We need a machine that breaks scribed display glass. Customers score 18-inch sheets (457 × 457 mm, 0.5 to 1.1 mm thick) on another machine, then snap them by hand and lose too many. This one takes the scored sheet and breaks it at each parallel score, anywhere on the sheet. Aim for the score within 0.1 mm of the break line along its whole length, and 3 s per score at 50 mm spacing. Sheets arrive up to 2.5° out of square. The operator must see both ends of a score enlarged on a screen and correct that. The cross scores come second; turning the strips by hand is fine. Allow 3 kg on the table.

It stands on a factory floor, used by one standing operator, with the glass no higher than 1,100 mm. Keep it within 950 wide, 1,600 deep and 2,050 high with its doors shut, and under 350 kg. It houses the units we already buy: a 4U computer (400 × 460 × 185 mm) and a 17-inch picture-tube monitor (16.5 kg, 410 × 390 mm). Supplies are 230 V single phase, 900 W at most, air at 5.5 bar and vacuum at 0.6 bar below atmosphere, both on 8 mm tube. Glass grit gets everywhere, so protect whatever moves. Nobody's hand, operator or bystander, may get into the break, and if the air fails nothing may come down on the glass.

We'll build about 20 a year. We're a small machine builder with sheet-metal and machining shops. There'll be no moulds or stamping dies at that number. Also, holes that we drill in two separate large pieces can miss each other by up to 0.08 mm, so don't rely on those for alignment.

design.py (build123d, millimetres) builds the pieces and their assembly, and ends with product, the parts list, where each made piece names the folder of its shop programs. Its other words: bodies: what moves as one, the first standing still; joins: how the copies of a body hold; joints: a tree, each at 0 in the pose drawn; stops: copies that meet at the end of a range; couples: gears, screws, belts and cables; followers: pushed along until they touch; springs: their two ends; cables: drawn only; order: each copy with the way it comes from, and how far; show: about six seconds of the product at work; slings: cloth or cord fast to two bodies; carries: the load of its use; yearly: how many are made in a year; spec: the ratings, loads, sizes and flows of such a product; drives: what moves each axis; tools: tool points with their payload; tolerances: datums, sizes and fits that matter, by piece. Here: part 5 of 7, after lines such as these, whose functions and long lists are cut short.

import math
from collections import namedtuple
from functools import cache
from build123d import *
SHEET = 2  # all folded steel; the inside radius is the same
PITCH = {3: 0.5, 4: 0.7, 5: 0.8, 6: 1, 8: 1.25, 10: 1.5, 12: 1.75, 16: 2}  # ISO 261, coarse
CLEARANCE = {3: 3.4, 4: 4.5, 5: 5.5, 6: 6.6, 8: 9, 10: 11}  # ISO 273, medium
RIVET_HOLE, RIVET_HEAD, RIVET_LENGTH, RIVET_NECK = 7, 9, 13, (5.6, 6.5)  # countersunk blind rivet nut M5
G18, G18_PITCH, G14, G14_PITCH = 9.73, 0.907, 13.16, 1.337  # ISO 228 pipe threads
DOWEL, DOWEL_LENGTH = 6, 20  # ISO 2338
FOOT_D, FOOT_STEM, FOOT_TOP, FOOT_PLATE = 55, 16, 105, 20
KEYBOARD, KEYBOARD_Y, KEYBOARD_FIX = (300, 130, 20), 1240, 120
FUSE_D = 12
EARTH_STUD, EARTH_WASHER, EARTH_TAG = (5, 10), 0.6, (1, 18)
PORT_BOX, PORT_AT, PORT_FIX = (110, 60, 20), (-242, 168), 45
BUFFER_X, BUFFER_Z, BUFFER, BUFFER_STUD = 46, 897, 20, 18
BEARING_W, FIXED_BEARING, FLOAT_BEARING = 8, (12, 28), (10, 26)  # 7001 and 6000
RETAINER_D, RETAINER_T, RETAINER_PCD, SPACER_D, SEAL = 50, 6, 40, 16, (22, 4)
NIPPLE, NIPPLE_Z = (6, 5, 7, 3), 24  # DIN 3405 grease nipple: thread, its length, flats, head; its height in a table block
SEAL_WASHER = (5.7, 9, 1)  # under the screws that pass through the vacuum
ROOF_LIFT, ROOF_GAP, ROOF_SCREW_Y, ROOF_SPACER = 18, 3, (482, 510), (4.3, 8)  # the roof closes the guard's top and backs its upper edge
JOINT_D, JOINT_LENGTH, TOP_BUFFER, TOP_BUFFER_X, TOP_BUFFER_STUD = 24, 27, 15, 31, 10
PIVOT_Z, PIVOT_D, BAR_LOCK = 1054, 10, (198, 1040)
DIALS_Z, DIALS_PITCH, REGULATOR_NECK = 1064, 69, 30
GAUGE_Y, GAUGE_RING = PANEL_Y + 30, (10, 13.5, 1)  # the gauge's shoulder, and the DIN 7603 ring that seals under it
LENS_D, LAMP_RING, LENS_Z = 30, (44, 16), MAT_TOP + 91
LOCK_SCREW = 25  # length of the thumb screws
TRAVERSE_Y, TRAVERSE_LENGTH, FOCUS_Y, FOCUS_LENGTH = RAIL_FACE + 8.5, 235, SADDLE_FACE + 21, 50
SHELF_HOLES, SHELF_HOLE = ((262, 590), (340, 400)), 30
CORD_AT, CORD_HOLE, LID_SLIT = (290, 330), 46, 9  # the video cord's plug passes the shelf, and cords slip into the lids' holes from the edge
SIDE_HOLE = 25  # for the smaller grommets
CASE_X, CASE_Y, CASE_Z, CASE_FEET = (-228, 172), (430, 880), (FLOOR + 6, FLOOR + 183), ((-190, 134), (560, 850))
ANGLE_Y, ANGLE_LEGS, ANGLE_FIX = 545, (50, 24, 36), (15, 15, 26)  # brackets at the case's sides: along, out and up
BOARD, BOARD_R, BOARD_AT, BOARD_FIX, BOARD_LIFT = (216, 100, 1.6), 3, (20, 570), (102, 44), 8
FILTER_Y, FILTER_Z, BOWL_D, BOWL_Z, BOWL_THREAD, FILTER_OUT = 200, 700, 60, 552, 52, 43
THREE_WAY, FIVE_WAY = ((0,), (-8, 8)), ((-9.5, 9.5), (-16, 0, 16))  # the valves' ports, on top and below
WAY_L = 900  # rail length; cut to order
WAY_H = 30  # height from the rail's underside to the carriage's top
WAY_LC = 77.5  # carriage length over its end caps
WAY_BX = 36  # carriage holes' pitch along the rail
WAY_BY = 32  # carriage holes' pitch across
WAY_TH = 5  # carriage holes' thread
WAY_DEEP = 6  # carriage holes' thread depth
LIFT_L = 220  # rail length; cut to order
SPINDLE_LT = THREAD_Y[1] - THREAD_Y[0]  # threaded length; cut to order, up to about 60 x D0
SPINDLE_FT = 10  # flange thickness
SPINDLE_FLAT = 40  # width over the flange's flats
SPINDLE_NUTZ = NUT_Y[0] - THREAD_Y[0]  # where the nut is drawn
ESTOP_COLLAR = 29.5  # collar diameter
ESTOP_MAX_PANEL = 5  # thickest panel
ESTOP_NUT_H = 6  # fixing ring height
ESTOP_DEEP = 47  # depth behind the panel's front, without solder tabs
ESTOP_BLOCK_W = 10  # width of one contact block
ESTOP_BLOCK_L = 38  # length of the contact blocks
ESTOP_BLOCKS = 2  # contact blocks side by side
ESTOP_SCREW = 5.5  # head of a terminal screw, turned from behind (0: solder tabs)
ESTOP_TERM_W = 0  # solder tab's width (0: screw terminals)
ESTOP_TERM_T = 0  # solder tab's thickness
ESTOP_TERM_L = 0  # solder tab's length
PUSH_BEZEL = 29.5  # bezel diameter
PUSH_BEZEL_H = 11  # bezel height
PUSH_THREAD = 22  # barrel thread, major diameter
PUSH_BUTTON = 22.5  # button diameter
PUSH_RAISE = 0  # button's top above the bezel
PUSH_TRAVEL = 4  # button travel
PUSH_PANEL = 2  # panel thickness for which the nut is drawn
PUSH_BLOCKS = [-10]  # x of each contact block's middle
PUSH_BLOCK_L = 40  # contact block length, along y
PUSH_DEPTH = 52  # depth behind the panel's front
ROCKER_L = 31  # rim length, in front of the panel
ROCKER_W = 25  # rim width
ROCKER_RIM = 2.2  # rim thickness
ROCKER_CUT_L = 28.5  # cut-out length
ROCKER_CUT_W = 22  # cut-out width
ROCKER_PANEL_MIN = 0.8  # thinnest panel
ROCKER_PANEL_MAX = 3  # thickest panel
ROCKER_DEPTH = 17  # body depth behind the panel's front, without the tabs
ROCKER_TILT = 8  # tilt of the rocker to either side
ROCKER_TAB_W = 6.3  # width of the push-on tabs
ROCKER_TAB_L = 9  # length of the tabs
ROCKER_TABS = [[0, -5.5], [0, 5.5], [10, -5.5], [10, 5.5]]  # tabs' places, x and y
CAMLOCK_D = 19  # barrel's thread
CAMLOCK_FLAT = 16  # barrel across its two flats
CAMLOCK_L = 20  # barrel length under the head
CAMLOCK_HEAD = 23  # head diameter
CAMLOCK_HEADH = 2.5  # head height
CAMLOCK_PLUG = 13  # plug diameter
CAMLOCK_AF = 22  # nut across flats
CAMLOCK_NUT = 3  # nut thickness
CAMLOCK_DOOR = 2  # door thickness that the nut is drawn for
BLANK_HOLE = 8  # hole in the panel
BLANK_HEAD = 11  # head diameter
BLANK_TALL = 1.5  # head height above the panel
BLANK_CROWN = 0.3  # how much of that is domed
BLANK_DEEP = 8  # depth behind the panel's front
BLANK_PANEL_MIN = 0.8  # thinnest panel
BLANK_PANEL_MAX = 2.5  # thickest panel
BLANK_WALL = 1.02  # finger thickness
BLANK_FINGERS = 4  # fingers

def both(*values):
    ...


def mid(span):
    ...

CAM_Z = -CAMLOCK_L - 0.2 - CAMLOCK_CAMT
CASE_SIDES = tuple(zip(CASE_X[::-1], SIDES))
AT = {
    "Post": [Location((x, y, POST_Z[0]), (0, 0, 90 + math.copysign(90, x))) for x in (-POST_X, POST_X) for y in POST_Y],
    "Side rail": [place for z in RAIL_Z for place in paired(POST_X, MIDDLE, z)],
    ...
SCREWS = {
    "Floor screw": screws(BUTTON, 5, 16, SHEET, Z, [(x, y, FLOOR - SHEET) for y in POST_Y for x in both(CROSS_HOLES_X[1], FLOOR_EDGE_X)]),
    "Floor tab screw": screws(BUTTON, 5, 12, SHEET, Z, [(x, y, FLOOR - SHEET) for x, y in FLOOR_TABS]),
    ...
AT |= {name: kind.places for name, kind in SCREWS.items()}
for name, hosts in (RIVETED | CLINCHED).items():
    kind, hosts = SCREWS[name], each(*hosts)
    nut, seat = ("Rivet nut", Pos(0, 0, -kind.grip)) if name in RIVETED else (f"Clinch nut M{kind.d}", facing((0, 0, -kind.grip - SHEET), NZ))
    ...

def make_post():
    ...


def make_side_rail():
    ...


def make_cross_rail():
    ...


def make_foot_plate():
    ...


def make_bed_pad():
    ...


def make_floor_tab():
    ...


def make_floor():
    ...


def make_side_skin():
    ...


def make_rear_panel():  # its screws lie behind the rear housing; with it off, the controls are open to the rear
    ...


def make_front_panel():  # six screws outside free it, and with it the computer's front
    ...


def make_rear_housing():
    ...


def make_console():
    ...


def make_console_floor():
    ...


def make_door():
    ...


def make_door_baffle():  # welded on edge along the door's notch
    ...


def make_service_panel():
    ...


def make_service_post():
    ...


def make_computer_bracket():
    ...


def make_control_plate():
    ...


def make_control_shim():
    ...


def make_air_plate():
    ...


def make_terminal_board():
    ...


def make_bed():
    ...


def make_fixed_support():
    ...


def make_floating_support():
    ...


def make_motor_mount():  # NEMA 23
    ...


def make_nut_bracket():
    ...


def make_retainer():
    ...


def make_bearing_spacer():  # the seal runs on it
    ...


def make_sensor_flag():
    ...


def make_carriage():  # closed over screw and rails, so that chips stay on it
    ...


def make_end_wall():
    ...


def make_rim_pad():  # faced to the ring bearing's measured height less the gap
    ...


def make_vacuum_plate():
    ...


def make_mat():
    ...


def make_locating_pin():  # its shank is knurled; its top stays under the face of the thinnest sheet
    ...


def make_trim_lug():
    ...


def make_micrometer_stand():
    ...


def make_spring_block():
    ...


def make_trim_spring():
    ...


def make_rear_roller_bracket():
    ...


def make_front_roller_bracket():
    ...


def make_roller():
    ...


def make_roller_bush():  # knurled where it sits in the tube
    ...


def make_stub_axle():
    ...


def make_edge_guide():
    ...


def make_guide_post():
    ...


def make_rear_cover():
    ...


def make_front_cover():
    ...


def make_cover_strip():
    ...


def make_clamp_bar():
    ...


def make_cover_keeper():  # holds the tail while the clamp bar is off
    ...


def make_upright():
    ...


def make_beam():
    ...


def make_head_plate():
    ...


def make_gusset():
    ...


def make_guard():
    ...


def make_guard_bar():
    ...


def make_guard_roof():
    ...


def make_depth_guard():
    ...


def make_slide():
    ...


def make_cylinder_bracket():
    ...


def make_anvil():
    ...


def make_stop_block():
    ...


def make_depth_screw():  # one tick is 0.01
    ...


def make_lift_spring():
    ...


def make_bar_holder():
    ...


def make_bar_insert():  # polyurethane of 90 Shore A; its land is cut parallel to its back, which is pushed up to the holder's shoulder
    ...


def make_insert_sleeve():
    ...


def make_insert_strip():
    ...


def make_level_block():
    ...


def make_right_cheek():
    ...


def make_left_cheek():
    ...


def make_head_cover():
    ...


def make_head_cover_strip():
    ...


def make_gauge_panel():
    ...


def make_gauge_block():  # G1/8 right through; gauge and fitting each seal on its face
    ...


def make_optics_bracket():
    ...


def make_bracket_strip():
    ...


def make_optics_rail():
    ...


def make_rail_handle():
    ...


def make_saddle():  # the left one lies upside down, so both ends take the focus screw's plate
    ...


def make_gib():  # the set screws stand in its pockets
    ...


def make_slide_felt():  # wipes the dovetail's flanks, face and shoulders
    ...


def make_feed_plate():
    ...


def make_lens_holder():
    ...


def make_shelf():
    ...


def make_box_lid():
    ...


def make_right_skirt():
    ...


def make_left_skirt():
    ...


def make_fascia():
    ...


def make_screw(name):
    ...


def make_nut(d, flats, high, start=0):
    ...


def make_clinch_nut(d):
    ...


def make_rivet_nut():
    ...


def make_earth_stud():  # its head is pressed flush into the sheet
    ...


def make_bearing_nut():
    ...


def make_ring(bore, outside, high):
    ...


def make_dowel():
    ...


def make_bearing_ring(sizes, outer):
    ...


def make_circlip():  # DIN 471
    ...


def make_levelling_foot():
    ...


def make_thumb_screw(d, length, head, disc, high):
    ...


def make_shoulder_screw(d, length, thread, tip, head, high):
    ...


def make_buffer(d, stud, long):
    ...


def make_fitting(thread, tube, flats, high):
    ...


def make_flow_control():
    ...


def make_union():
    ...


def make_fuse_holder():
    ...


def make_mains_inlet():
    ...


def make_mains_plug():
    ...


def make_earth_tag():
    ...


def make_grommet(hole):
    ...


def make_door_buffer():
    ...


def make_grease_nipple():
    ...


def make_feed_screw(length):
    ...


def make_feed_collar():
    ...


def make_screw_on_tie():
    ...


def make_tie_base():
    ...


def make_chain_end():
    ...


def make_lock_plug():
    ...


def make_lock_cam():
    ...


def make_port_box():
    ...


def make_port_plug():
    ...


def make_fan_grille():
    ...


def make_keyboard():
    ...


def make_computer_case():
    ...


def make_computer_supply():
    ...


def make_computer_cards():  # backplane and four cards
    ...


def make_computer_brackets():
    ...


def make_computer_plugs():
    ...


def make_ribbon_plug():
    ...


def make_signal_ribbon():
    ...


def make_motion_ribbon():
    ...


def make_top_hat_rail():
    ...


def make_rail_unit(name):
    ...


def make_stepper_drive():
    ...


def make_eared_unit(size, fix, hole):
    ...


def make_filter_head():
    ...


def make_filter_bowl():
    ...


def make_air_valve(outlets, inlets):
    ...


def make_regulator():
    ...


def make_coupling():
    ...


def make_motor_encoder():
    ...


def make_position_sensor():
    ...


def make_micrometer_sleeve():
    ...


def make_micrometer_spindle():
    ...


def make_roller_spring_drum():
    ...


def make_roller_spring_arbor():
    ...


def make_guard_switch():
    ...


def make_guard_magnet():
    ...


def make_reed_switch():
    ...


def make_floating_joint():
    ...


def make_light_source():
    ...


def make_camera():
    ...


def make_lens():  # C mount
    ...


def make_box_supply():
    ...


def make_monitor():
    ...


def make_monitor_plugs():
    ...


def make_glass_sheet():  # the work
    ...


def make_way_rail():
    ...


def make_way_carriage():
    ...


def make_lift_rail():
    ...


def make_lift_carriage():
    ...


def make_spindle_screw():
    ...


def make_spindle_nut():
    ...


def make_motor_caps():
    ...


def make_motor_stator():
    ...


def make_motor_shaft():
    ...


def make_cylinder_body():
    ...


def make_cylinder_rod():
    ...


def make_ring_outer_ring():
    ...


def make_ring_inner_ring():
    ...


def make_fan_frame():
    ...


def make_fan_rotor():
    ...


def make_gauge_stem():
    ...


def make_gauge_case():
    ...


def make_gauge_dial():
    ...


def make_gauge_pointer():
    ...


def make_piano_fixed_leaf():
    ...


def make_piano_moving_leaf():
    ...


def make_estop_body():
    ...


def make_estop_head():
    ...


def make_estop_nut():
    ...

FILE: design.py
def make_estop_contacts():
    top = -ESTOP_MAX_PANEL - ESTOP_NUT_H - 2
    with BuildPart() as contacts:
        with Locations((0, 0, top - 3)):
            Box(ESTOP_COLLAR, ESTOP_COLLAR, 6)  # coupling on the body's end
        fillet(contacts.edges().filter_by(Axis.Z), 2)
        with Locations((0, 0, (top - 6 - ESTOP_DEEP) / 2)):
            with GridLocations(ESTOP_BLOCK_W, 0, ESTOP_BLOCKS, 1):
                Box(ESTOP_BLOCK_W - 0.3, ESTOP_BLOCK_L, ESTOP_DEEP + top - 6)
        if ESTOP_SCREW:
            with GridLocations(ESTOP_BLOCK_W, ESTOP_BLOCK_L, ESTOP_BLOCKS, 2):
                with Locations((0, 0, 8 - ESTOP_DEEP)):
                    Box(4.5, 12, 4.5, mode=Mode.SUBTRACT)  # the wire goes in at the block's end
            with GridLocations(ESTOP_BLOCK_W, ESTOP_BLOCK_L - 10, ESTOP_BLOCKS, 2):
                with Locations((0, 0, -ESTOP_DEEP)):
                    Cylinder(ESTOP_SCREW / 2 + 0.5, 6, mode=Mode.SUBTRACT)
                with Locations((0, 0, 2.2 - ESTOP_DEEP)):
                    Cylinder(ESTOP_SCREW / 2, 2.4)  # terminal screw, sunk
                with Locations((0, 0, 1 - ESTOP_DEEP)):
                    Box(ESTOP_SCREW, 1, 1.6, mode=Mode.SUBTRACT)
        else:
            with Locations((0, 0, -ESTOP_DEEP - ESTOP_TERM_L / 2)):
                with GridLocations(ESTOP_BLOCK_W, ESTOP_BLOCK_L - 1.6 * ESTOP_TERM_W, ESTOP_BLOCKS, 2):
                    Box(ESTOP_TERM_W, ESTOP_TERM_T, ESTOP_TERM_L)
    return contacts.part


def make_push_barrel():
    with BuildPart() as barrel:
        with Locations((0, 0, PUSH_BEZEL_H / 2)):
            Cylinder(PUSH_BEZEL / 2, PUSH_BEZEL_H)
        chamfer(barrel.edges().sort_by(Axis.Z)[-1], 2.2)
        with Locations((0, 0, -9)):
            Cylinder(PUSH_THREAD / 2, 18)
        with Locations((0, 0, 1)):
            Cylinder(PUSH_BUTTON / 2 + 0.15, 20, align=(Align.CENTER, Align.CENTER, Align.MIN), mode=Mode.SUBTRACT)
        with Locations((0, PUSH_THREAD / 2, -0.8)):
            Box(3, 2.4, 1.6)  # key for the notch in the panel
    return barrel.part


def make_push_button():
    with BuildPart() as button:
        with Locations((0, 0, 1.2 + PUSH_TRAVEL)):
            Cylinder(PUSH_BUTTON / 2, PUSH_BEZEL_H + PUSH_RAISE - 1.2 - PUSH_TRAVEL, align=(Align.CENTER, Align.CENTER, Align.MIN))
        fillet(button.edges().sort_by(Axis.Z)[-1], 0.8)
    return button.part


def make_push_nut():
    with BuildPart() as nut:
        with BuildSketch(Plane.XY.offset(-PUSH_PANEL)):
            Circle(14)
            with PolarLocations(14, 12):
                Circle(1, mode=Mode.SUBTRACT)  # grips for the ring spanner
            Circle(PUSH_THREAD / 2 + 0.05, mode=Mode.SUBTRACT)
        extrude(amount=-5)
    return nut.part


def make_push_blocks():
    with BuildPart() as blocks:
        with BuildSketch(Plane.XY.offset(-14)):
            RectangleRounded(30, PUSH_BLOCK_L, 2)  # collar that clips on the barrel
        extrude(amount=-10)
        with Locations((0, 0, -14)):
            Cylinder(PUSH_THREAD / 2 + 0.05, 8, mode=Mode.SUBTRACT)
        with Locations(*[(x, 0, -12 - PUSH_DEPTH / 2) for x in PUSH_BLOCKS]):
            Box(9.6, PUSH_BLOCK_L - 2, PUSH_DEPTH - 24)
        with Locations(*[(x, s * (PUSH_BLOCK_L / 2 - 6), -PUSH_DEPTH) for x in PUSH_BLOCKS for s in (-1, 1)]):
            Cylinder(3.3, 8, mode=Mode.SUBTRACT)  # terminal screws
        with Locations(*[(x, s * (PUSH_BLOCK_L / 2 - 6), -PUSH_DEPTH + 3) for x in PUSH_BLOCKS for s in (-1, 1)]):
            Cylinder(2.8, 2.4)
            Box(6, 0.8, 1.2, align=(Align.CENTER, Align.CENTER, Align.MAX), mode=Mode.SUBTRACT)
    return blocks.part


def make_rocker_housing():
    with BuildPart() as housing:
        with Locations((0, 0, ROCKER_RIM / 2)):
            Box(ROCKER_L, ROCKER_W, ROCKER_RIM)
        fillet(housing.edges().filter_by(Axis.Z), 1)
        chamfer(housing.faces().sort_by(Axis.Z)[-1].edges(), 0.5)
        with Locations((0, 0, -ROCKER_DEPTH / 2)):
            Box(ROCKER_CUT_L - 0.3, ROCKER_CUT_W - 0.3, ROCKER_DEPTH)
        with BuildSketch(Plane.XZ):  # snap wedges at both ends; their slopes take every panel thickness
            end = ROCKER_CUT_L / 2 - 0.2
            Polygon((end, -ROCKER_PANEL_MIN), (end + 0.75, -ROCKER_PANEL_MAX - 0.4), (end, -ROCKER_DEPTH * 0.65), align=None)
            mirror(about=Plane.YZ)
        extrude(amount=ROCKER_CUT_W * 0.22, both=True)
        with Locations((0, 0, -2.5 - ROCKER_L / 10)):  # well for the rocker
            Box(ROCKER_CUT_L - 2.3, ROCKER_CUT_W - 1.7, ROCKER_L, align=(Align.CENTER, Align.CENTER, Align.MIN), mode=Mode.SUBTRACT)
        with Locations(Location((0, 0, ROCKER_RIM / 2), (90, 0, 0))):
            Cylinder(0.65, ROCKER_CUT_W - 0.8, mode=Mode.SUBTRACT)  # the rocker's pivots snap in here
        with Locations(*[(x, y, -ROCKER_DEPTH - ROCKER_TAB_L / 2) for x, y in ROCKER_TABS]):
            Box(0.8, ROCKER_TAB_W, ROCKER_TAB_L)
        with Locations(*[Location((x, y, -ROCKER_DEPTH - ROCKER_TAB_L * 0.6), (0, 90, 0)) for x, y in ROCKER_TABS]):
            Cylinder(ROCKER_TAB_W / 7, 2, mode=Mode.SUBTRACT)
    return housing.part


def make_rocker_rocker():
    r, slope = ROCKER_CUT_L / 2 - 1.3, math.tan(math.radians(ROCKER_TILT))
    top = ROCKER_RIM / 2 + 0.3  # height of the V's bottom above the pivot
    with BuildPart() as level:
        with BuildSketch(Plane.XZ):
            Circle(r)
            Polygon((0, top), (r, top + r * slope), (r, -2), (-r, -2), (-r, top + r * slope), align=None, mode=Mode.INTERSECT)
        extrude(amount=ROCKER_CUT_W / 2 - 1, both=True)
        with Locations(Location((0, 0, 0), (90, 0, 0))):
            Cylinder(0.6, ROCKER_CUT_W - 0.9)
        with BuildSketch(Plane(Location((0.55 * r, 0, top + 0.55 * r * slope), (0, -ROCKER_TILT, 0)))):
            Rectangle(r * 0.4, 0.6)  # I: on
        extrude(amount=-0.2, mode=Mode.SUBTRACT)
        with BuildSketch(Plane(Location((-0.55 * r, 0, top + 0.55 * r * slope), (0, ROCKER_TILT, 0)))):
            Circle(r * 0.2)  # O: off
            Circle(r * 0.2 - 0.5, mode=Mode.SUBTRACT)
        extrude(amount=-0.2, mode=Mode.SUBTRACT)
    with BuildPart() as rocker:
        with Locations(Location((0, 0, ROCKER_RIM / 2), (0, -ROCKER_TILT, 0))):
            add(level.part)
    return rocker.part


def make_camlock_barrel():
    with BuildPart() as barrel:
        Cylinder(CAMLOCK_D / 2, CAMLOCK_L, align=(Align.CENTER, Align.CENTER, Align.MAX))
        Box(CAMLOCK_D, CAMLOCK_FLAT, 2 * CAMLOCK_L, mode=Mode.INTERSECT)
        Cylinder(CAMLOCK_HEAD / 2, CAMLOCK_HEADH, align=(Align.CENTER, Align.CENTER, Align.MIN))
        chamfer(barrel.edges().group_by(Axis.Z)[-1], 0.4 * CAMLOCK_HEADH)
        Cylinder(CAMLOCK_PLUG / 2 + 0.05, 3 * CAMLOCK_L, mode=Mode.SUBTRACT)
    return barrel.part


def make_camlock_nut():
    with BuildPart() as nut:
        with BuildSketch(Plane.XY.offset(-CAMLOCK_DOOR - CAMLOCK_NUT)):
            RegularPolygon(CAMLOCK_AF / 2, 6, major_radius=False)
            Circle(CAMLOCK_D / 2 + 0.05, mode=Mode.SUBTRACT)
        extrude(amount=CAMLOCK_NUT)
    return nut.part


def make_blank_plug():
    ball = (BLANK_HEAD ** 2 / 4 + BLANK_CROWN ** 2) / (2 * BLANK_CROWN)
    shank, barb = BLANK_HOLE / 2 - 0.05, BLANK_HOLE / 2 + 0.2 + BLANK_HOLE * 0.01
    with BuildPart() as plug:
        with Locations((0, 0, BLANK_TALL / 2)):
            Cylinder(BLANK_HEAD / 2, BLANK_TALL)
        with Locations((0, 0, BLANK_TALL - ball)):
            Sphere(ball, mode=Mode.INTERSECT)  # the head's crown
        with Locations((0, 0, -BLANK_DEEP / 2)):
            Cylinder(shank - 0.5, BLANK_DEEP)
        with Locations((0, 0, -BLANK_PANEL_MIN / 4)):
            Cylinder(shank, BLANK_PANEL_MIN / 2)
        with Locations((0, 0, -(BLANK_PANEL_MIN / 2 + BLANK_PANEL_MAX + 0.6) / 2)):
            Cone(barb, shank, BLANK_PANEL_MAX + 0.6 - BLANK_PANEL_MIN / 2)  # long ramp: wedges behind thin and thick panels
        with Locations((0, 0, -(BLANK_PANEL_MAX + 0.6 + BLANK_DEEP) / 2)):
            Cone(shank - 0.5, barb, BLANK_DEEP - BLANK_PANEL_MAX - 0.6)
        with Locations((0, 0, -BLANK_DEEP / 2)):
            Cylinder(shank - BLANK_WALL, BLANK_DEEP, mode=Mode.SUBTRACT)
        with Locations((0, 0, -BLANK_DEEP / 2 - 0.4)):
            with PolarLocations(BLANK_HOLE / 2, BLANK_FINGERS):
                Box(BLANK_HOLE * 0.5, 0.8 + BLANK_HOLE * 0.06, BLANK_DEEP - 0.8, mode=Mode.SUBTRACT)  # slots between the fingers
    return plug.part


def placed(name, piece):
    return [place * piece for place in AT[name]]


if __name__ == "__main__":
    assembly = Compound(children=[
        *placed("Post", make_post()),  # Post
        *placed("Side rail", make_side_rail()),  # Side rail
        *placed("Cross rail", make_cross_rail()),  # Cross rail
        *placed("Foot plate", make_foot_plate()),  # Foot plate
        *placed("Bed pad", make_bed_pad()),  # Bed pad
        *placed("Floor tab", make_floor_tab()),  # Floor tab
        *placed("Floor", make_floor()),  # Floor
        *placed("Side skin", make_side_skin()),  # Side skin
        *placed("Rear panel", make_rear_panel()),  # Rear panel
        *placed("Front panel", make_front_panel()),  # Front panel
        *placed("Rear housing", make_rear_housing()),  # Rear housing
        *placed("Console", make_console()),  # Console
        *placed("Console floor", make_console_floor()),  # Console floor
        *placed("Door", make_door()),  # Door
        *placed("Door baffle", make_door_baffle()),  # Door baffle
        *placed("Service panel", make_service_panel()),  # Service panel
        *placed("Service post", make_service_post()),  # Service post
        *placed("Computer bracket", make_computer_bracket()),  # Computer bracket
        *placed("Control plate", make_control_plate()),  # Control plate
        *placed("Control shim", make_control_shim()),  # Control shim
        *placed("Air plate", make_air_plate()),  # Air plate
        *placed("Terminal board", make_terminal_board()),  # Terminal board
        *placed("Bed", make_bed()),  # Bed
        *placed("Fixed support", make_fixed_support()),  # Fixed support
        *placed("Floating support", make_floating_support()),  # Floating support
        *placed("Motor mount", make_motor_mount()),  # Motor mount
        *placed("Nut bracket", make_nut_bracket()),  # Nut bracket
        *placed("Retainer", make_retainer()),  # Retainer
        *placed("Bearing spacer", make_bearing_spacer()),  # Bearing spacer
        *placed("Sensor flag", make_sensor_flag()),  # Sensor flag
        *placed("Carriage", make_carriage()),  # Carriage
        *placed("End wall", make_end_wall()),  # End wall
        *placed("Rim pad", make_rim_pad()),  # Rim pad
        *placed("Vacuum plate", make_vacuum_plate()),  # Vacuum plate
        *placed("Mat", make_mat()),  # Mat
        *placed("Locating pin", make_locating_pin()),  # Locating pin
        *placed("Trim lug", make_trim_lug()),  # Trim lug
        *placed("Micrometer stand", make_micrometer_stand()),  # Micrometer stand
        *placed("Spring block", make_spring_block()),  # Spring block
        *placed("Trim spring", make_trim_spring()),  # Trim spring
        *placed("Rear roller bracket", make_rear_roller_bracket()),  # Rear roller bracket
        *placed("Front roller bracket", make_front_roller_bracket()),  # Front roller bracket
        *placed("Roller", make_roller()),  # Roller
        *placed("Roller bush", make_roller_bush()),  # Roller bush
        *placed("Stub axle", make_stub_axle()),  # Stub axle
        *placed("Edge guide", make_edge_guide()),  # Edge guide
        *placed("Guide post", make_guide_post()),  # Guide post
        *placed("Rear cover", make_rear_cover()),  # Rear cover
        *placed("Front cover", make_front_cover()),  # Front cover
        *placed("Cover strip", make_cover_strip()),  # Cover strip
        *placed("Clamp bar", make_clamp_bar()),  # Clamp bar
        *placed("Cover keeper", make_cover_keeper()),  # Cover keeper
        *placed("Upright", make_upright()),  # Upright
        *placed("Beam", make_beam()),  # Beam
        *placed("Head plate", make_head_plate()),  # Head plate
        *placed("Gusset", make_gusset()),  # Gusset
        *placed("Guard", make_guard()),  # Guard
        *placed("Guard bar", make_guard_bar()),  # Guard bar
        *placed("Guard roof", make_guard_roof()),  # Guard roof
        *placed("Depth guard", make_depth_guard()),  # Depth guard
        *placed("Slide", make_slide()),  # Slide
        *placed("Cylinder bracket", make_cylinder_bracket()),  # Cylinder bracket
        *placed("Anvil", make_anvil()),  # Anvil
        *placed("Stop block", make_stop_block()),  # Stop block
        *placed("Depth screw", make_depth_screw()),  # Depth screw
        *placed("Lift spring", make_lift_spring()),  # Lift spring
        *placed("Bar holder", make_bar_holder()),  # Bar holder
        *placed("Bar insert", make_bar_insert()),  # Bar insert
        *placed("Insert sleeve", make_insert_sleeve()),  # Insert sleeve
        *placed("Insert strip", make_insert_strip()),  # Insert strip
        *placed("Level block", make_level_block()),  # Level block
        *placed("Right cheek", make_right_cheek()),  # Right cheek
        *placed("Left cheek", make_left_cheek()),  # Left cheek
        *placed("Head cover", make_head_cover()),  # Head cover
        *placed("Head cover strip", make_head_cover_strip()),  # Head cover strip
        *placed("Gauge panel", make_gauge_panel()),  # Gauge panel
        *placed("Gauge block", make_gauge_block()),  # Gauge block
        *placed("Optics bracket", make_optics_bracket()),  # Optics bracket
        *placed("Bracket strip", make_bracket_strip()),  # Bracket strip
        *placed("Optics rail", make_optics_rail()),  # Optics rail
        *placed("Rail handle", make_rail_handle()),  # Rail handle
        *placed("Saddle", make_saddle()),  # Saddle
        *placed("Lens holder", make_lens_holder()),  # Lens holder
        *placed("Slide felt", make_slide_felt()),  # Slide felt
        *placed("Gib", make_gib()),  # Gib
        *placed("Feed plate", make_feed_plate()),  # Feed plate
        *placed("Shelf", make_shelf()),  # Shelf
        *placed("Box lid", make_box_lid()),  # Box lid
        *placed("Right skirt", make_right_skirt()),  # Right skirt
        *placed("Left skirt", make_left_skirt()),  # Left skirt
        *placed("Fascia", make_fascia()),  # Fascia
        *placed("Levelling foot", make_levelling_foot()),  # Levelling foot
        *placed("Foot nut", make_nut(FOOT_STEM, 24, 8)),  # Foot nut
        *placed("Rivet nut", make_rivet_nut()),  # Rivet nut
        *placed("Clinch nut M3", make_clinch_nut(3)),  # Clinch nut M3
        *placed("Clinch nut M4", make_clinch_nut(4)),  # Clinch nut M4
        *placed("Screw-on tie", make_screw_on_tie()),  # Screw-on tie
        *placed("Tie base", make_tie_base()),  # Tie base
        *placed("Chain end", make_chain_end()),  # Chain end
        *placed("Hole plug", make_blank_plug()),  # Hole plug
        *placed("Keyboard", make_keyboard()),  # Keyboard
        *placed("Stop button body", make_estop_body()),  # Stop button body
        *placed("Stop button head", make_estop_head()),  # Stop button head
        *placed("Stop button nut", make_estop_nut()),  # Stop button nut
        *placed("Stop button contacts", make_estop_contacts()),  # Stop button contacts
        *placed("Start button barrel", make_push_barrel()),  # Start button barrel
        *placed("Start button button", make_push_button()),  # Start button button
        *placed("Start button nut", make_push_nut()),  # Start button nut
        *placed("Start button blocks", make_push_blocks()),  # Start button blocks
        *placed("Reset button barrel", make_push_barrel()),  # Reset button barrel
        *placed("Reset button button", make_push_button()),  # Reset button button
        *placed("Reset button nut", make_push_nut()),  # Reset button nut
        *placed("Reset button blocks", make_push_blocks()),  # Reset button blocks
        *placed("Hinge fixed leaf", make_piano_fixed_leaf()),  # Hinge fixed leaf
        *placed("Hinge moving leaf", make_piano_moving_leaf()),  # Hinge moving leaf
        *placed("Lock barrel", make_camlock_barrel()),  # Lock barrel
        *placed("Lock nut", make_camlock_nut()),  # Lock nut
        *placed("Lock plug", make_lock_plug()),  # Lock plug
        *placed("Lock cam", make_lock_cam()),  # Lock cam
        *placed("Door buffer", make_door_buffer()),  # Door buffer
        *placed("Earth tag", make_earth_tag()),  # Earth tag
        *placed("Shelf grommet", make_grommet(SHELF_HOLE)),  # Shelf grommet
        *placed("Cord grommet", make_grommet(CORD_HOLE)),  # Cord grommet
        *placed("Side grommet", make_grommet(SIDE_HOLE)),  # Side grommet

        *placed("Fan frame", make_fan_frame()),  # Fan frame
        *placed("Fan rotor", make_fan_rotor()),  # Fan rotor
        *placed("Fan grille", make_fan_grille()),  # Fan grille
        *placed("Earth stud", make_earth_stud()),  # Earth stud
        *placed("Earth nut", make_nut(5, 8, 4.7)),  # Earth nut
        *placed("Earth washer", make_ring(5.3, 10, EARTH_WASHER)),  # Earth washer
        *placed("Fan nut", make_nut(4, 7, 5)),  # Fan nut
        *placed("Union", make_union()),  # Union
        *placed("Union nut", make_nut(G14, 17, 4, -SHEET - 4)),  # Union nut
        *placed("Fuse holder", make_fuse_holder()),  # Fuse holder
        *placed("Shelf fuse holder", make_fuse_holder()),  # Shelf fuse holder
        *placed("Fuse holder nut", make_nut(FUSE_D, 15, 3, -SHEET - 3)),  # Fuse holder nut
        *placed("Mains inlet", make_mains_inlet()),  # Mains inlet
        *placed("Mains plug", make_mains_plug()),  # Mains plug
        *placed("Port box", make_port_box()),  # Port box
        *placed("Port plug", make_port_plug()),  # Port plug
        *placed("Computer case", make_computer_case()),  # Computer case
        *placed("Computer supply", make_computer_supply()),  # Computer supply
        *placed("Computer cards", make_computer_cards()),  # Computer cards
        *placed("Computer brackets", make_computer_brackets()),  # Computer brackets
        *placed("Computer plugs", make_computer_plugs()),  # Computer plugs
        *placed("Signal ribbon", make_signal_ribbon()),  # Signal ribbon
        *placed("Motion ribbon", make_motion_ribbon()),  # Motion ribbon
        *placed("Ribbon plug", make_ribbon_plug()),  # Ribbon plug
        *placed("Top-hat rail", make_top_hat_rail()),  # Top-hat rail
        *placed("Breaker", make_rail_unit("Breaker")),  # Breaker
        *placed("Mains filter", make_rail_unit("Mains filter")),  # Mains filter
        *placed("Control supply", make_rail_unit("Control supply")),  # Control supply
        *placed("Contactor", make_rail_unit("Contactor")),  # Contactor
        *placed("Drive supply", make_rail_unit("Drive supply")),  # Drive supply
        *placed("Two-hand relay", make_rail_unit("Two-hand relay")),  # Two-hand relay
        *placed("Safety relay", make_rail_unit("Safety relay")),  # Safety relay
        *placed("Terminal strip", make_rail_unit("Terminal strip")),  # Terminal strip
        *placed("Stepper drive", make_stepper_drive()),  # Stepper drive
        *placed("Board standoff", make_ring(3, 4.2, BOARD_LIFT + SHEET)),  # Board standoff
        *placed("Filter head", make_filter_head()),  # Filter head
        *placed("Filter bowl", make_filter_bowl()),  # Filter bowl
        *placed("Supply valve", make_air_valve(*THREE_WAY)),  # Supply valve
        *placed("Chip filter", make_eared_unit((36, 50, 36), 24, CLEARANCE[4])),  # Chip filter
        *placed("Pressure switch", make_eared_unit((30, 30, 25), 19, CLEARANCE[3])),  # Pressure switch
        *placed("Table rail", make_way_rail()),  # Table rail
        *placed("Table block", make_way_carriage()),  # Table block
        *placed("Ball screw", make_spindle_screw()),  # Ball screw
        *placed("Ball nut", make_spindle_nut()),  # Ball nut
        *placed("Grease nipple", make_grease_nipple()),  # Grease nipple
        *placed("Fixed bearing outer", make_bearing_ring(FIXED_BEARING, 1)),  # Fixed bearing outer
        *placed("Fixed bearing inner", make_bearing_ring(FIXED_BEARING, 0)),  # Fixed bearing inner
        *placed("Floating bearing outer", make_bearing_ring(FLOAT_BEARING, 1)),  # Floating bearing outer
        *placed("Floating bearing inner", make_bearing_ring(FLOAT_BEARING, 0)),  # Floating bearing inner
        *placed("Circlip", make_circlip()),  # Circlip
        *placed("Shaft seal", make_ring(SPACER_D, *SEAL)),  # Shaft seal
        *placed("Bearing nut", make_bearing_nut()),  # Bearing nut
        *placed("Coupling", make_coupling()),  # Coupling
        *placed("Motor caps", make_motor_caps()),  # Motor caps
        *placed("Motor stator", make_motor_stator()),  # Motor stator
        *placed("Motor shaft", make_motor_shaft()),  # Motor shaft
        *placed("Motor encoder", make_motor_encoder()),  # Motor encoder
        *placed("Table buffer", make_buffer(BUFFER, 6, BUFFER_STUD)),  # Table buffer
        *placed("Position sensor", make_position_sensor()),  # Position sensor
        *placed("Sensor nut", make_nut(8, 13, 4)),  # Sensor nut
        *placed("Ring bearing outer", make_ring_outer_ring()),  # Ring bearing outer
        *placed("Ring bearing inner", make_ring_inner_ring()),  # Ring bearing inner
        *placed("Sealing washer", make_ring(*SEAL_WASHER)),  # Sealing washer
        *placed("Suction fitting", make_fitting(G14, 8, 17, 21)),  # Suction fitting
        *placed("Trim clamp", make_thumb_screw(6, 30, 24, 5, 5)),  # Trim clamp
        *placed("Micrometer sleeve", make_micrometer_sleeve()),  # Micrometer sleeve
        *placed("Micrometer spindle", make_micrometer_spindle()),  # Micrometer spindle
        *placed("Roller spring drum", make_roller_spring_drum()),  # Roller spring drum
        *placed("Roller spring arbor", make_roller_spring_arbor()),  # Roller spring arbor
        *placed("Guard switch", make_guard_switch()),  # Guard switch
        *placed("Guard magnet", make_guard_magnet()),  # Guard magnet
        *placed("Roof spacer", make_ring(*ROOF_SPACER, ROOF_LIFT)),  # Roof spacer
        *placed("Head rail", make_lift_rail()),  # Head rail
        *placed("Head block", make_lift_carriage()),  # Head block
        *placed("Cylinder body", make_cylinder_body()),  # Cylinder body
        *placed("Cylinder rod", make_cylinder_rod()),  # Cylinder rod
        *placed("Flow control", make_flow_control()),  # Flow control
        *placed("Reed switch", make_reed_switch()),  # Reed switch
        *placed("Floating joint", make_floating_joint()),  # Floating joint
        *placed("Head buffer", make_buffer(TOP_BUFFER, 4, TOP_BUFFER_STUD)),  # Head buffer
        *placed("Depth washer", make_ring(5.3, 15, 1.2)),  # Depth washer
        *placed("Depth lock", make_thumb_screw(6, 30, 24, 5, 15)),  # Depth lock
        *placed("Spring post", make_shoulder_screw(6, 20, 5, 9.5, 10, 4.5)),  # Spring post
        *placed("Bar pivot", make_shoulder_screw(PIVOT_D, 16, 8, 13, 16, 7)),  # Bar pivot
        *placed("Level nut", make_nut(5, 8, 4.7)),  # Level nut
        *placed("Bar washer", make_ring(6.4, 12, 1.6)),  # Bar washer
        *placed("Gauge stem", make_gauge_stem()),  # Gauge stem
        *placed("Gauge case", make_gauge_case()),  # Gauge case
        *placed("Gauge dial", make_gauge_dial()),  # Gauge dial
        *placed("Gauge pointer", make_gauge_pointer()),  # Gauge pointer
        *placed("Gauge fitting", make_fitting(G18, 6, 13, 19)),  # Gauge fitting
        *placed("Gauge ring", make_ring(*GAUGE_RING)),  # Gauge ring
        *placed("Regulator", make_regulator()),  # Regulator
        *placed("Regulator nut", make_nut(REGULATOR_NECK, 36, 6)),  # Regulator nut
        *placed("Stroke valve", make_air_valve(*FIVE_WAY)),  # Stroke valve
        *placed("Light source", make_light_source()),  # Light source
        *placed("Saddle lock", make_thumb_screw(5, LOCK_SCREW, 20, 4, 4)),  # Saddle lock
        *placed("Focus lock", make_thumb_screw(5, LOCK_SCREW, 20, 4, 4)),  # Focus lock
        *placed("Traverse screw", make_feed_screw(TRAVERSE_LENGTH)),  # Traverse screw
        *placed("Focus screw", make_feed_screw(FOCUS_LENGTH)),  # Focus screw
        *placed("Feed collar", make_feed_collar()),  # Feed collar
        *placed("Camera", make_camera()),  # Camera
        *placed("Lens", make_lens()),  # Lens
        *placed("Ring lamp", make_ring(LENS_D, *LAMP_RING)),  # Ring lamp
        *placed("Lamp switch housing", make_rocker_housing()),  # Lamp switch housing
        *placed("Lamp switch rocker", make_rocker_rocker()),  # Lamp switch rocker
        *placed("Optics supply", make_box_supply()),  # Optics supply
        *placed("Monitor", make_monitor()),  # Monitor
        *placed("Monitor plugs", make_monitor_plugs()),  # Monitor plugs
        *placed("Upright dowel", make_dowel()),  # Upright dowel
        *placed("Support dowel", make_dowel()),  # Support dowel
        *placed("Head dowel", make_dowel()),  # Head dowel
        *placed("Glass sheet", make_glass_sheet()),  # Glass sheet
        *placed("Floor screw", make_screw("Floor screw")),  # Floor screw
        *placed("Floor tab screw", make_screw("Floor tab screw")),  # Floor tab screw
        *placed("Skin screw", make_screw("Skin screw")),  # Skin screw
        *placed("Rear panel screw", make_screw("Rear panel screw")),  # Rear panel screw
        *placed("Front panel screw", make_screw("Front panel screw")),  # Front panel screw
        *placed("Front lip screw", make_screw("Front lip screw")),  # Front lip screw
        *placed("Console floor screw", make_screw("Console floor screw")),  # Console floor screw
        *placed("Console screw", make_screw("Console screw")),  # Console screw
        *placed("Housing screw", make_screw("Housing screw")),  # Housing screw
        *placed("Keyboard screw", make_screw("Keyboard screw")),  # Keyboard screw
        *placed("Jamb screw", make_screw("Jamb screw")),  # Jamb screw
        *placed("Door screw", make_screw("Door screw")),  # Door screw
        *placed("Cam screw", make_screw("Cam screw")),  # Cam screw
        *placed("Door buffer screw", make_screw("Door buffer screw")),  # Door buffer screw
        *placed("Service post screw", make_screw("Service post screw")),  # Service post screw
        *placed("Service edge screw", make_screw("Service edge screw")),  # Service edge screw
        *placed("Service flange screw", make_screw("Service flange screw")),  # Service flange screw
        *placed("Fan screw", make_screw("Fan screw")),  # Fan screw
        *placed("Inlet screw", make_screw("Inlet screw")),  # Inlet screw
        *placed("Port box screw", make_screw("Port box screw")),  # Port box screw
        *placed("Computer screw", make_screw("Computer screw")),  # Computer screw
        *placed("Case screw", make_screw("Case screw")),  # Case screw
        *placed("Control plate screw", make_screw("Control plate screw")),  # Control plate screw
        *placed("Top-hat screw", make_screw("Top-hat screw")),  # Top-hat screw
        *placed("Drive screw", make_screw("Drive screw")),  # Drive screw
        *placed("Board screw", make_screw("Board screw")),  # Board screw
        *placed("Air plate screw", make_screw("Air plate screw")),  # Air plate screw
        *placed("Filter screw", make_screw("Filter screw")),  # Filter screw
        *placed("Supply valve screw", make_screw("Supply valve screw")),  # Supply valve screw
        *placed("Chip filter screw", make_screw("Chip filter screw")),  # Chip filter screw
        *placed("Pressure switch screw", make_screw("Pressure switch screw")),  # Pressure switch screw
        *placed("Bed screw", make_screw("Bed screw")),  # Bed screw
        *placed("Table rail screw", make_screw("Table rail screw")),  # Table rail screw
        *placed("Support screw", make_screw("Support screw")),  # Support screw
        *placed("Retainer screw", make_screw("Retainer screw")),  # Retainer screw
        *placed("Motor screw", make_screw("Motor screw")),  # Motor screw
        *placed("Nut screw", make_screw("Nut screw")),  # Nut screw
        *placed("Nut bracket screw", make_screw("Nut bracket screw")),  # Nut bracket screw
        *placed("Table block screw", make_screw("Table block screw")),  # Table block screw
        *placed("Flag screw", make_screw("Flag screw")),  # Flag screw
        *placed("Chain screw", make_screw("Chain screw")),  # Chain screw
        *placed("End wall screw", make_screw("End wall screw")),  # End wall screw
        *placed("Outer ring screw", make_screw("Outer ring screw")),  # Outer ring screw
        *placed("Inner ring screw", make_screw("Inner ring screw")),  # Inner ring screw
        *placed("Rim pad screw", make_screw("Rim pad screw")),  # Rim pad screw
        *placed("Lug screw", make_screw("Lug screw")),  # Lug screw
        *placed("Stand screw", make_screw("Stand screw")),  # Stand screw
        *placed("Stem screw", make_screw("Stem screw")),  # Stem screw
        *placed("Roller bracket screw", make_screw("Roller bracket screw")),  # Roller bracket screw
        *placed("Roller screw", make_screw("Roller screw")),  # Roller screw
        *placed("Axle screw", make_screw("Axle screw")),  # Axle screw
        *placed("Arbor screw", make_screw("Arbor screw")),  # Arbor screw
        *placed("Guide end screw", make_screw("Guide end screw")),  # Guide end screw
        *placed("Guide post screw", make_screw("Guide post screw")),  # Guide post screw
        *placed("Clamp bar screw", make_screw("Clamp bar screw")),  # Clamp bar screw
        *placed("Cover strip screw", make_screw("Cover strip screw")),  # Cover strip screw
        *placed("Keeper screw", make_screw("Keeper screw")),  # Keeper screw
        *placed("Upright screw", make_screw("Upright screw")),  # Upright screw
        *placed("Beam screw", make_screw("Beam screw")),  # Beam screw
        *placed("Head plate screw", make_screw("Head plate screw")),  # Head plate screw
        *placed("Gusset screw", make_screw("Gusset screw")),  # Gusset screw
        *placed("Guard screw", make_screw("Guard screw")),  # Guard screw
        *placed("Guard bar screw", make_screw("Guard bar screw")),  # Guard bar screw
        *placed("Guard tie screw", make_screw("Guard tie screw")),  # Guard tie screw
        *placed("Roof screw", make_screw("Roof screw")),  # Roof screw
        *placed("Depth guard screw", make_screw("Depth guard screw")),  # Depth guard screw
        *placed("Guard switch screw", make_screw("Guard switch screw")),  # Guard switch screw
        *placed("Magnet screw", make_screw("Magnet screw")),  # Magnet screw
        *placed("Tie screw", make_screw("Tie screw")),  # Tie screw
        *placed("Head rail screw", make_screw("Head rail screw")),  # Head rail screw
        *placed("Head block screw", make_screw("Head block screw")),  # Head block screw
        *placed("Cylinder bracket screw", make_screw("Cylinder bracket screw")),  # Cylinder bracket screw
        *placed("Cylinder screw", make_screw("Cylinder screw")),  # Cylinder screw
        *placed("Stop block screw", make_screw("Stop block screw")),  # Stop block screw
        *placed("Depth end screw", make_screw("Depth end screw")),  # Depth end screw
        *placed("Bar lock screw", make_screw("Bar lock screw")),  # Bar lock screw
        *placed("Insert screw", make_screw("Insert screw")),  # Insert screw
        *placed("Level block screw", make_screw("Level block screw")),  # Level block screw
        *placed("Level screw", make_screw("Level screw")),  # Level screw
        *placed("Cheek screw", make_screw("Cheek screw")),  # Cheek screw
        *placed("Head cover screw", make_screw("Head cover screw")),  # Head cover screw
        *placed("Head strip screw", make_screw("Head strip screw")),  # Head strip screw
        *placed("Gauge panel screw", make_screw("Gauge panel screw")),  # Gauge panel screw
        *placed("Gauge block screw", make_screw("Gauge block screw")),  # Gauge block screw
        *placed("Stroke valve screw", make_screw("Stroke valve screw")),  # Stroke valve screw
        *placed("Strip screw", make_screw("Strip screw")),  # Strip screw
        *placed("Light source screw", make_screw("Light source screw")),  # Light source screw
        *placed("Optics rail screw", make_screw("Optics rail screw")),  # Optics rail screw
        *placed("Saddle stop", make_screw("Saddle stop")),  # Saddle stop
        *placed("Focus stop", make_screw("Focus stop")),  # Focus stop
        *placed("Gib screw", make_screw("Gib screw")),  # Gib screw
        *placed("Feed plate screw", make_screw("Feed plate screw")),  # Feed plate screw
        *placed("Collar screw", make_screw("Collar screw")),  # Collar screw
        *placed("Lens screw", make_screw("Lens screw")),  # Lens screw
        *placed("Shelf screw", make_screw("Shelf screw")),  # Shelf screw
        *placed("Lid screw", make_screw("Lid screw")),  # Lid screw
        *placed("Skirt screw", make_screw("Skirt screw")),  # Skirt screw
        *placed("Fascia screw", make_screw("Fascia screw")),  # Fascia screw
        *placed("Supply screw", make_screw("Supply screw")),  # Supply screw
    ])


# Pieces

GREY, BLACK, BRONZE, BRIGHT = "#c9c6c6 paint", "#19181b paint", "#6f625c anodised aluminium", "aluminium"
STEEL, SHEET_STEEL, ALLOY = "mild steel S235", "steel DC01", "aluminium 6061-T6"
PLASTIC, BEIGE, GREY_PLASTIC = "black plastic", "#aeaca9 plastic", "#77777c plastic"


def made(material, finish, *names):
    return {name: {"folder": name.lower().replace(" ", "_"), "material": material, "finish": finish} for name in names}


def unit(sold_as, *parts):
    """A bought unit: its parts as (name, finish, material, grams)."""
    return {name: {"bought": sold_as, "finish": finish, "material": material, "grams": grams} for name, finish, material, grams in parts}


def thread(male, d, z, spots=((0, 0),), pitch=None):
    return [{"male": male, "d": d, "pitch": pitch or PITCH[d], "from": [x, y, z[0]], "to": [x, y, z[1]]} for x, y in spots]


def grid(x, y):
    return [(i, j) for i in {x, -x} for j in {y, -y}]


PIECES = {
    **made(STEEL, GREY, "Post", "Side rail", "Cross rail", "Foot plate", "Bed pad", "Floor tab"),
    **made(SHEET_STEEL, GREY, "Floor", "Side skin", "Rear panel", "Front panel", "Rear housing", "Console", "Console floor", "Door", "Service panel",
        "Service post", "Shelf", "Box lid", "Right skirt", "Left skirt", "Door baffle"),
    **made("galvanised steel DX51D", "zinc steel", "Control plate", "Air plate", "Computer bracket", "Control shim"),
    **made(SHEET_STEEL, BLACK, "Right cheek", "Left cheek", "Head cover", "Gauge panel", "Head cover strip", "Guard roof"),
    **made(STEEL, "blackened steel", "Fixed support", "Floating support", "Sensor flag", "Cover keeper", "Trim lug", "Stop block", "Cover strip", "Guard bar"),
    **made("steel C45", "blackened steel", "Retainer", "Bearing spacer", "Stub axle"),
    **made("alloy steel 42CrMo4", "steel", "Anvil", "Depth screw"),
    **made(ALLOY, BRIGHT, "Bed", "Motor mount", "Nut bracket", "Carriage", "Vacuum plate", "Micrometer stand", "Spring block", "Rear roller bracket",
        "Front roller bracket", "Roller", "Guide post", "Clamp bar", "Bracket strip", "Cylinder bracket", "Gauge block", "Insert sleeve"),
    **made(ALLOY, BRONZE, "Edge guide", "Upright", "Beam", "Head plate", "Gusset", "Fascia"),
    **made(ALLOY, "#19181b anodised aluminium", "End wall", "Slide", "Bar holder", "Insert strip", "Level block", "Optics bracket", "Optics rail",
        "Rail handle", "Saddle", "Lens holder", "Feed plate"),
    **made("brass C360", "brass", "Gib"),
    **made("acetal (POM)", "white plastic", "Locating pin", "Roller bush"),
    **made("phosphor bronze", "bronze", "Rim pad"),
    **made("spring steel", "steel", "Trim spring", "Lift spring"),
    **made("fabric", "#232326 rubber", "Rear cover", "Front cover", "Slide felt"),
    **made("rubber", "black rubber", "Mat"),
    **made("TPU", "#4d7a3c plastic", "Bar insert"),
    **made("PC", "clear", "Guard", "Depth guard"),
    **made("FR4", "green plastic", "Terminal board"),
    **{name: {"bought": f"{kind.standard} M{kind.d}x{kind.length}"} for name, kind in SCREWS.items()},
    **{name: {"bought": f"ISO2338 {DOWEL}x{DOWEL_LENGTH}"} for name in ("Upright dowel", "Support dowel", "Head dowel")},
    **{name: {"bought": size} for name, size in {"Foot nut": "ISO4035 M16", "Fan nut": "ISO10511 M4", "Earth stud": "STUD M5x10", "Earth nut": "ISO4032 M5",
        "Level nut": "ISO4032 M5", "Clinch nut M3": "CLINCH M3", "Clinch nut M4": "CLINCH M4", "Sensor nut": "ISO4035 M8x1", "Bar washer": "ISO7089 M6",
        "Board standoff": "STANDOFF M3x10"}.items()},
    **unit("blind rivet nut M5, countersunk head, sheet 1.5-4, steel", ("Rivet nut", "zinc steel", "steel", 1.7)),
    **unit("nylon strap with a locking head and a screw eye M5, 4.8 x 200, 220 N", ("Screw-on tie", PLASTIC, "PA6", 1.5)),
    **unit("self-adhesive base for a strap, 28 x 28", ("Tie base", BEIGE, "PA6", 2)),
    **unit("end bracket of a drag chain, 10 x 10 inside", ("Chain end", PLASTIC, "PA6-GF30", 6)),
    **unit("levelling foot 55, M16 x 80, zinc plated, 10 kN", ("Levelling foot", "zinc steel", "steel", 330)),
    **unit("hole plug 8 mm, flat head 11, panel 0.8 to 2.5", ("Hole plug", PLASTIC, "PA6", 0.3)),
    **unit("panel keyboard 300 x 130, 5 V", ("Keyboard", BEIGE, "ABS", 550)),
    **unit("emergency stop button 22 mm, 40 mm head, twist release, 2 NC", ("Stop button body", "yellow plastic", "PA6", 14),
        ("Stop button head", "red plastic", "PA6", 20), ("Stop button nut", PLASTIC, "PA6", 2), ("Stop button contacts", GREY_PLASTIC, "PA6", 25)),
    **unit("industrial push button 22 mm, momentary, flush, 1 NO and 1 NC", ("Start button barrel", PLASTIC, "PA6", 12),
        ("Start button button", "green plastic", "PA6", 3), ("Start button nut", PLASTIC, "PA6", 2), ("Start button blocks", GREY_PLASTIC, "PA6", 20)),
    **unit("industrial push button 22 mm, momentary, flush, blue, 1 NO", ("Reset button barrel", PLASTIC, "PA6", 12),
        ("Reset button button", "blue plastic", "PA6", 3), ("Reset button nut", PLASTIC, "PA6", 2), ("Reset button blocks", GREY_PLASTIC, "PA6", 20)),
    **unit("piano hinge 40 x 1.2, 600 long, steel, holes every 60", ("Hinge fixed leaf", "zinc steel", "steel", 165),
        ("Hinge moving leaf", "zinc steel", "steel", 125)),
    **unit("cam lock with barrel of 19 x 20 and square drive, keyed alike", ("Lock barrel", "chrome", "zinc", 22), ("Lock nut", "zinc steel", "steel", 3),
        ("Lock plug", "chrome", "zinc", 17)),
    **unit("straight cam 35 for a cam lock", ("Lock cam", "zinc steel", "steel", 10)),
    **unit("rubber buffer 15 x 20, 55 Shore A, inside thread M4", ("Door buffer", "black rubber", "rubber", 6)),
    **unit("serrated lock washer DIN 6798 A, M5", ("Earth washer", "zinc steel", "spring steel", 0.3)),
    **unit("ring terminal M5, 1.5 mm2", ("Earth tag", "zinc steel", "copper", 1.5)),
    **unit("open grommet, hole 30, bore 24, for sheet of 2", ("Shelf grommet", "black rubber", "rubber", 3)),
    **unit("open grommet, hole 46, bore 40, for sheet of 2", ("Cord grommet", "black rubber", "rubber", 5)),
    **unit("split grommet, hole 25, bore 19, for sheet of 2", ("Side grommet", "black rubber", "rubber", 2.5)),
    **unit("axial fan 92 x 92 x 25, 24 V, 87 m3/h", ("Fan frame", PLASTIC, "PBT-GF30", 55), ("Fan rotor", "#4a4144 plastic", "PBT-GF30", 45)),
    **unit("finger guard for a 92 mm fan", ("Fan grille", PLASTIC, "ABS", 15)),
    **unit("bulkhead union G1/4, 8 mm tube, brass, 10 bar", ("Union", "brass", "brass", 45), ("Union nut", "brass", "brass", 4)),
    **unit("panel fuse holder with fuse 5 x 20, T 6.3 A, 250 V", ("Fuse holder", PLASTIC, "PBT-GF30 V0", 8)),
    **unit("panel fuse holder with fuse 5 x 20, T 3.15 A, 250 V", ("Shelf fuse holder", PLASTIC, "PBT-GF30 V0", 8)),
    **unit("hex lock nut M12x1, 15 across flats, 3 high", ("Fuse holder nut", PLASTIC, "PA6", 1)),
    **unit("mains inlet IEC 60320 C14, 10 A, 250 V, screw flange", ("Mains inlet", GREY_PLASTIC, "PA6-GF30 V0", 14)),
    **unit("mains cord with IEC 60320 C13 plug, 3 x 1 mm2", ("Mains plug", PLASTIC, "PVC", 35)),
    **unit("isolated serial port box, RS-232, with its D-sub 9 lead", ("Port box", "#8d8987 paint", "aluminium", 160), ("Port plug", BEIGE, "ABS", 20)),
    **unit("industrial computer 4U, 230 V 250 W, with processor, video, input and output and motion cards, and its cords",
        ("Computer case", "#7e817c paint", "steel", 9500), ("Computer supply", "#1c1c1e paint", "steel", 1900),
        ("Computer cards", "#1d3326 plastic", "FR4", 1700), ("Computer brackets", "zinc steel", "steel", 100), ("Computer plugs", PLASTIC, "PVC", 110)),
    **unit("ribbon cable, 50 way, with IDC plugs", ("Signal ribbon", "#46618a plastic", "PVC", 75), ("Motion ribbon", "#63677f plastic", "PVC", 75),
        ("Ribbon plug", "#2c4c8c plastic", "PBT-GF30", 8)),
    **unit("top-hat rail EN 60715, 35 x 7.5, 600 long", ("Top-hat rail", "zinc steel", "steel", 200)),
    **unit("circuit breaker, 2 poles, C 6 A, for top-hat rail", ("Breaker", BEIGE, "PA6-GF30 V0", 230)),
    **unit("mains filter 250 V 6 A, for top-hat rail", ("Mains filter", "zinc steel", "steel", 320)),
    **unit("power supply 230 V to 24 V 5 A, for top-hat rail", ("Control supply", "aluminium", "aluminium", 600)),
    **unit("contactor 9 A with mirror contact, coil 24 V with diode, for top-hat rail", ("Contactor", GREY_PLASTIC, "PA6-GF30 V0", 480)),
    **unit("power supply 230 V to 48 V 5 A, for top-hat rail", ("Drive supply", "aluminium", "aluminium", 1000)),
    **unit("safety relay, two channels, monitored reset, 24 V, 4 NO 6 A, for top-hat rail", ("Safety relay", "yellow plastic", "PA6-GF30 V0", 200)),
    **unit("two-hand control relay, type IIIC, 24 V, 3 NO 6 A, for top-hat rail", ("Two-hand relay", "yellow plastic", "PA6-GF30 V0", 200)),
    **unit("terminal strip with earth terminals, 20 x 2.5 mm2, for top-hat rail", ("Terminal strip", GREY_PLASTIC, "PA6 V0", 180)),
    **unit("closed-loop stepper drive with safe torque off and safely limited speed, 20 to 50 V, 5 A peak", ("Stepper drive", BLACK, "aluminium", 280)),
    **unit("air filter 5 um with shut-off valve, G1/4, 10 bar", ("Filter head", "#1e1e20 paint", "aluminium", 520), ("Filter bowl", PLASTIC, "PC", 140)),
    **unit("solenoid valve 3/2, direct acting, vacuum to 7 bar, G1/8, 24 V 4 W, with fittings and silencer", ("Supply valve", BRIGHT, "aluminium", 150)),
    **unit("solenoid valve 5/2, direct acting, for two pressures, G1/8, 24 V 4 W, with fittings and silencer", ("Stroke valve", BRIGHT, "aluminium", 160)),
    **unit("vacuum filter for chips, 8 mm tube", ("Chip filter", GREY_PLASTIC, "PA6", 70)),
    **unit("pressure and vacuum switch, -1 to 10 bar, 24 V PNP", ("Pressure switch", GREY_PLASTIC, "PBT-GF30", 45)),
    **unit(f"profile rail and carriage 20, standard, {WAY_L} long, 17.8 kN", ("Table rail", "steel", "steel", 1990), ("Table block", "steel", "steel", 300)),
    **unit(f"profile rail and carriage 15, standard, {LIFT_L} long, 11.4 kN", ("Head rail", "steel", "steel", 320), ("Head block", "steel", "steel", 180)),
    **unit(f"ball screw and nut 16 x 5, thread {SPINDLE_LT} long, 13.5 kN", ("Ball screw", "steel", "steel", 980), ("Ball nut", "steel", "steel", 200)),
    **unit("grease nipple DIN 3405, M6", ("Grease nipple", "zinc steel", "steel", 2)),
    **unit("sealed angular contact ball bearing 7001-2RS, 12 x 28 x 8", ("Fixed bearing outer", "steel", "steel", 13),
        ("Fixed bearing inner", "steel", "steel", 9)),
    **unit("sealed deep groove ball bearing 10 x 26 x 8, 6000-2RS", ("Floating bearing outer", "steel", "steel", 12),
        ("Floating bearing inner", "steel", "steel", 7)),
    **unit("external circlip DIN 471, 10 x 1", ("Circlip", "blackened steel", "spring steel", 0.4)),
    **unit("lock nut for a screw support, M12 x 1, 19 x 8, with set screw and brass pad", ("Bearing nut", "blackened steel", "steel", 15)),
    **unit("shaft seal 16 x 22 x 4, NBR", ("Shaft seal", "black rubber", "rubber NBR", 2)),
    **unit("bellows coupling 25 x 30 with clamp hubs, 6.35 and 10, 2 N m", ("Coupling", BRIGHT, "aluminium", 32)),
    **unit("NEMA stepper motor 23, 56 x 56, D shaft 6.35, 1.2 N m, 2.8 A, with encoder of 1000 lines", ("Motor caps", BRIGHT, "aluminium", 140),
        ("Motor stator", BLACK, "steel", 550), ("Motor shaft", "steel", "steel", 6), ("Motor encoder", PLASTIC, "PC", 40)),
    **unit("urethane buffer 20 x 20, stud M6", ("Table buffer", "black rubber", "rubber", 12)),
    **unit("urethane buffer 15 x 15, stud M4", ("Head buffer", "black rubber", "rubber", 5)),
    **unit("inductive sensor M8 x 1, 2 mm, 24 V PNP", ("Position sensor", "steel", "stainless steel", 18)),
    **unit("bolted crossed roller bearing 80 x 165 x 22, static 50.9 kN", ("Ring bearing outer", "steel", "steel", 1479),
        ("Ring bearing inner", "steel", "steel", 1121)),
    **unit("bonded seal M5, 5.7 x 9 x 1, nitrile", ("Sealing washer", "zinc steel", "steel", 0.3)),
    **unit("push-in pneumatic fitting G1/4, 8 mm tube, straight, 10 bar", ("Suction fitting", "nickel", "brass", 20)),
    **unit("push-in pneumatic fitting G1/8, 6 mm tube, straight, 10 bar", ("Gauge fitting", "nickel", "brass", 9)),
    **unit("sealing ring DIN 7603 A, 10 x 13.5 x 1, copper", ("Gauge ring", "copper", "copper", 0.6)),
    **unit("one-way flow control G1/8, 6 mm tube, 10 bar", ("Flow control", "nickel", "brass", 22)),
    **unit("knurled thumb screw M6 x 30, low, head 24 x 5", ("Trim clamp", "blackened steel", "steel", 24)),
    **unit("knurled thumb screw M6 x 30, with collar and brass tip, head 24 x 15", ("Depth lock", "blackened steel", "steel", 32)),
    **unit(f"knurled thumb screw M5 x {LOCK_SCREW}, low, with brass tip, head 20 x 4", ("Saddle lock", "blackened steel", "steel", 13),
        ("Focus lock", "blackened steel", "steel", 13)),
    **unit(f"feed screw M6 with knurled knob 20 and journal 8, {TRAVERSE_LENGTH} long", ("Traverse screw", "blackened steel", "stainless steel", 75)),
    **unit(f"feed screw M6 with knurled knob 20 and journal 8, {FOCUS_LENGTH} long", ("Focus screw", "blackened steel", "stainless steel", 36)),
    **unit("shaft collar DIN 705 A, 8 x 16 x 8", ("Feed collar", "blackened steel", "steel", 9)),
    **unit("micrometer head 30 mm, stem 12, 0.01 mm, round tip", ("Micrometer sleeve", "steel", "steel", 70), ("Micrometer spindle", "steel", "steel", 75)),
    **unit("spring motor for a roll-up cover, right-hand, with winding plate, tube 38 x 2, 15 N pull", ("Roller spring drum", GREY_PLASTIC, "PA6", 90),
        ("Roller spring arbor", "steel", "steel", 130)),
    **unit("coded magnetic guard switch, two channels, 24 V", ("Guard switch", "red plastic", "PBT-GF30", 15)),
    **unit("coded magnet for the guard switch", ("Guard magnet", "red plastic", "PBT-GF30", 8)),
    **unit(f"spacer sleeve for M4, 8 x {ROOF_LIFT}", ("Roof spacer", BRIGHT, "aluminium", 2)),
    **unit("compact air cylinder 63 x 30, inside thread M10, with two reed switches", ("Cylinder body", BRIGHT, "aluminium", 850),
        ("Cylinder rod", "steel", "stainless steel", 100), ("Reed switch", PLASTIC, "PA6", 3)),
    **unit("floating rod joint M10 to M8, 2.5 kN", ("Floating joint", "blackened steel", "steel", 95)),
    **unit("large washer ISO 7093, M5", ("Depth washer", "zinc steel", "steel", 1.4)),
    **unit("shoulder screw 6 x 20, M5, ISO 7379, 12.9", ("Spring post", "blackened steel", "steel", 8)),
    **unit("shoulder screw 10 x 16, M8, ISO 7379, 12.9", ("Bar pivot", "blackened steel", "steel", 24)),
    **unit("back-entry pressure gauge 40, 0 to 10 bar, G1/8", ("Gauge stem", "brass", "brass", 20), ("Gauge case", "chrome", "steel", 35),
        ("Gauge dial", "white paint", "aluminium", 1), ("Gauge pointer", BLACK, "aluminium", 0.1)),
    **unit("panel pressure regulator G1/8 with reverse flow, 0.5 to 8.5 bar, with fittings", ("Regulator", PLASTIC, "zinc", 170), ("Regulator nut", PLASTIC, "acetal (POM)", 4)),
    **unit("fibre light source 12 V 20 W", ("Light source", "#3a3b42 paint", "aluminium", 350)),
    **unit("monochrome camera, C mount, 12 V 2 W", ("Camera", "#82838c paint", "aluminium", 300)),
    **unit("macro lens, C mount, 90 mm working distance, with fibre ring light", ("Lens", BLACK, "aluminium", 240), ("Ring lamp", BLACK, "aluminium", 40)),
    **unit("rectangular rocker switch 31 x 25, cut-out 28.5 x 22, 2-pole, 16 A", ("Lamp switch housing", PLASTIC, "PA6 V0", 9),
        ("Lamp switch rocker", PLASTIC, "PA6 V0", 3)),
    **unit("enclosed power supply 230 V to 12 V 4 A", ("Optics supply", BRIGHT, "aluminium", 350)),
    **unit("picture tube monitor 17 inch, 230 V 90 W", ("Monitor", "#a5a3a3 plastic", "ABS V0", 16500)),
    **unit("plugs of the monitor's mains and video cords", ("Monitor plugs", PLASTIC, "PVC", 60)),
    **unit("scribed display glass 457 x 457 x 1.1", ("Glass sheet", "clear", "glass", 570)),
}
PIECES["Glass sheet"]["prop"] = True
for name in ("Signal ribbon", "Motion ribbon", "Circlip"):
    PIECES[name]["flexible"] = True

THREADS = {
    "Levelling foot": thread(True, FOOT_STEM, (FOOT_TOP, 24)),
    "Rivet nut": thread(False, 5, (-RIVET_NECK[1], -RIVET_LENGTH)),
    "Keyboard": thread(False, 4, (0, 9), grid(KEYBOARD_FIX, 0)),
    "Stop button body": thread(True, 22, (-13, -0.5), pitch=1.5),
    "Stop button nut": thread(False, 22, (-8, -2), pitch=1.5),
    **{f"{name} button barrel": thread(True, 22, (-14, -1), pitch=1.5) for name in ("Start", "Reset")},
    **{f"{name} button nut": thread(False, 22, (-7, -2), pitch=1.5) for name in ("Start", "Reset")},
    "Lock barrel": thread(True, 19, (-20, 0), pitch=1),
    "Lock nut": thread(False, 19, (-5, -2), pitch=1),
    "Lock plug": thread(False, 4, (CAM_Z + 0.1, CAM_Z + 7)),
    "Door buffer": thread(False, 4, (0, 6)),
    "Filter head": thread(False, BOWL_THREAD, (-20, -5), [(FILTER_OUT, 0)], 2),
    "Filter bowl": thread(True, BOWL_THREAD, (-8, -20), [(FILTER_OUT, 0)], 2),
    "Union": thread(True, G14, (-22, 0), pitch=G14_PITCH),
    "Union nut": thread(False, G14, (-6, -2), pitch=G14_PITCH),
    **{name: thread(True, FUSE_D, (-10, 0), pitch=1) for name in ("Fuse holder", "Shelf fuse holder")},
    "Fuse holder nut": thread(False, FUSE_D, (-5, -2), pitch=1),
    "Port box": thread(False, 4, (0, 9), grid(PORT_FIX, 0)),
    "Computer case": [{"male": False, "d": 4, "pitch": PITCH[4],
        **{end: [x - side * deep - mid(CASE_X), ANGLE_Y + y - CASE_Y[0], ANGLE_FIX[2]] for end, deep in (("from", 0), ("to", 5))}} for x, side in CASE_SIDES
        for y in both(ANGLE_FIX[0])],
    "Table block": thread(False, WAY_TH, (WAY_H, WAY_H - WAY_DEEP), grid(WAY_BX / 2, WAY_BY / 2))
    + [{"male": False, "d": NIPPLE[0], "pitch": 1, "from": [WAY_LC / 2, 0, NIPPLE_Z], "to": [WAY_LC / 2 - NIPPLE[1] - 2, 0, NIPPLE_Z]}],
    "Ball nut": [{"male": False, "d": NIPPLE[0], "pitch": 1,
        **{end: [0, deep - SPINDLE_FLAT / 2, SPINDLE_NUTZ - SPINDLE_FT / 2] for end, deep in (("from", 0), ("to", 2 * NIPPLE[1]))}}],
    "Grease nipple": thread(True, NIPPLE[0], (-NIPPLE[1], 0)),
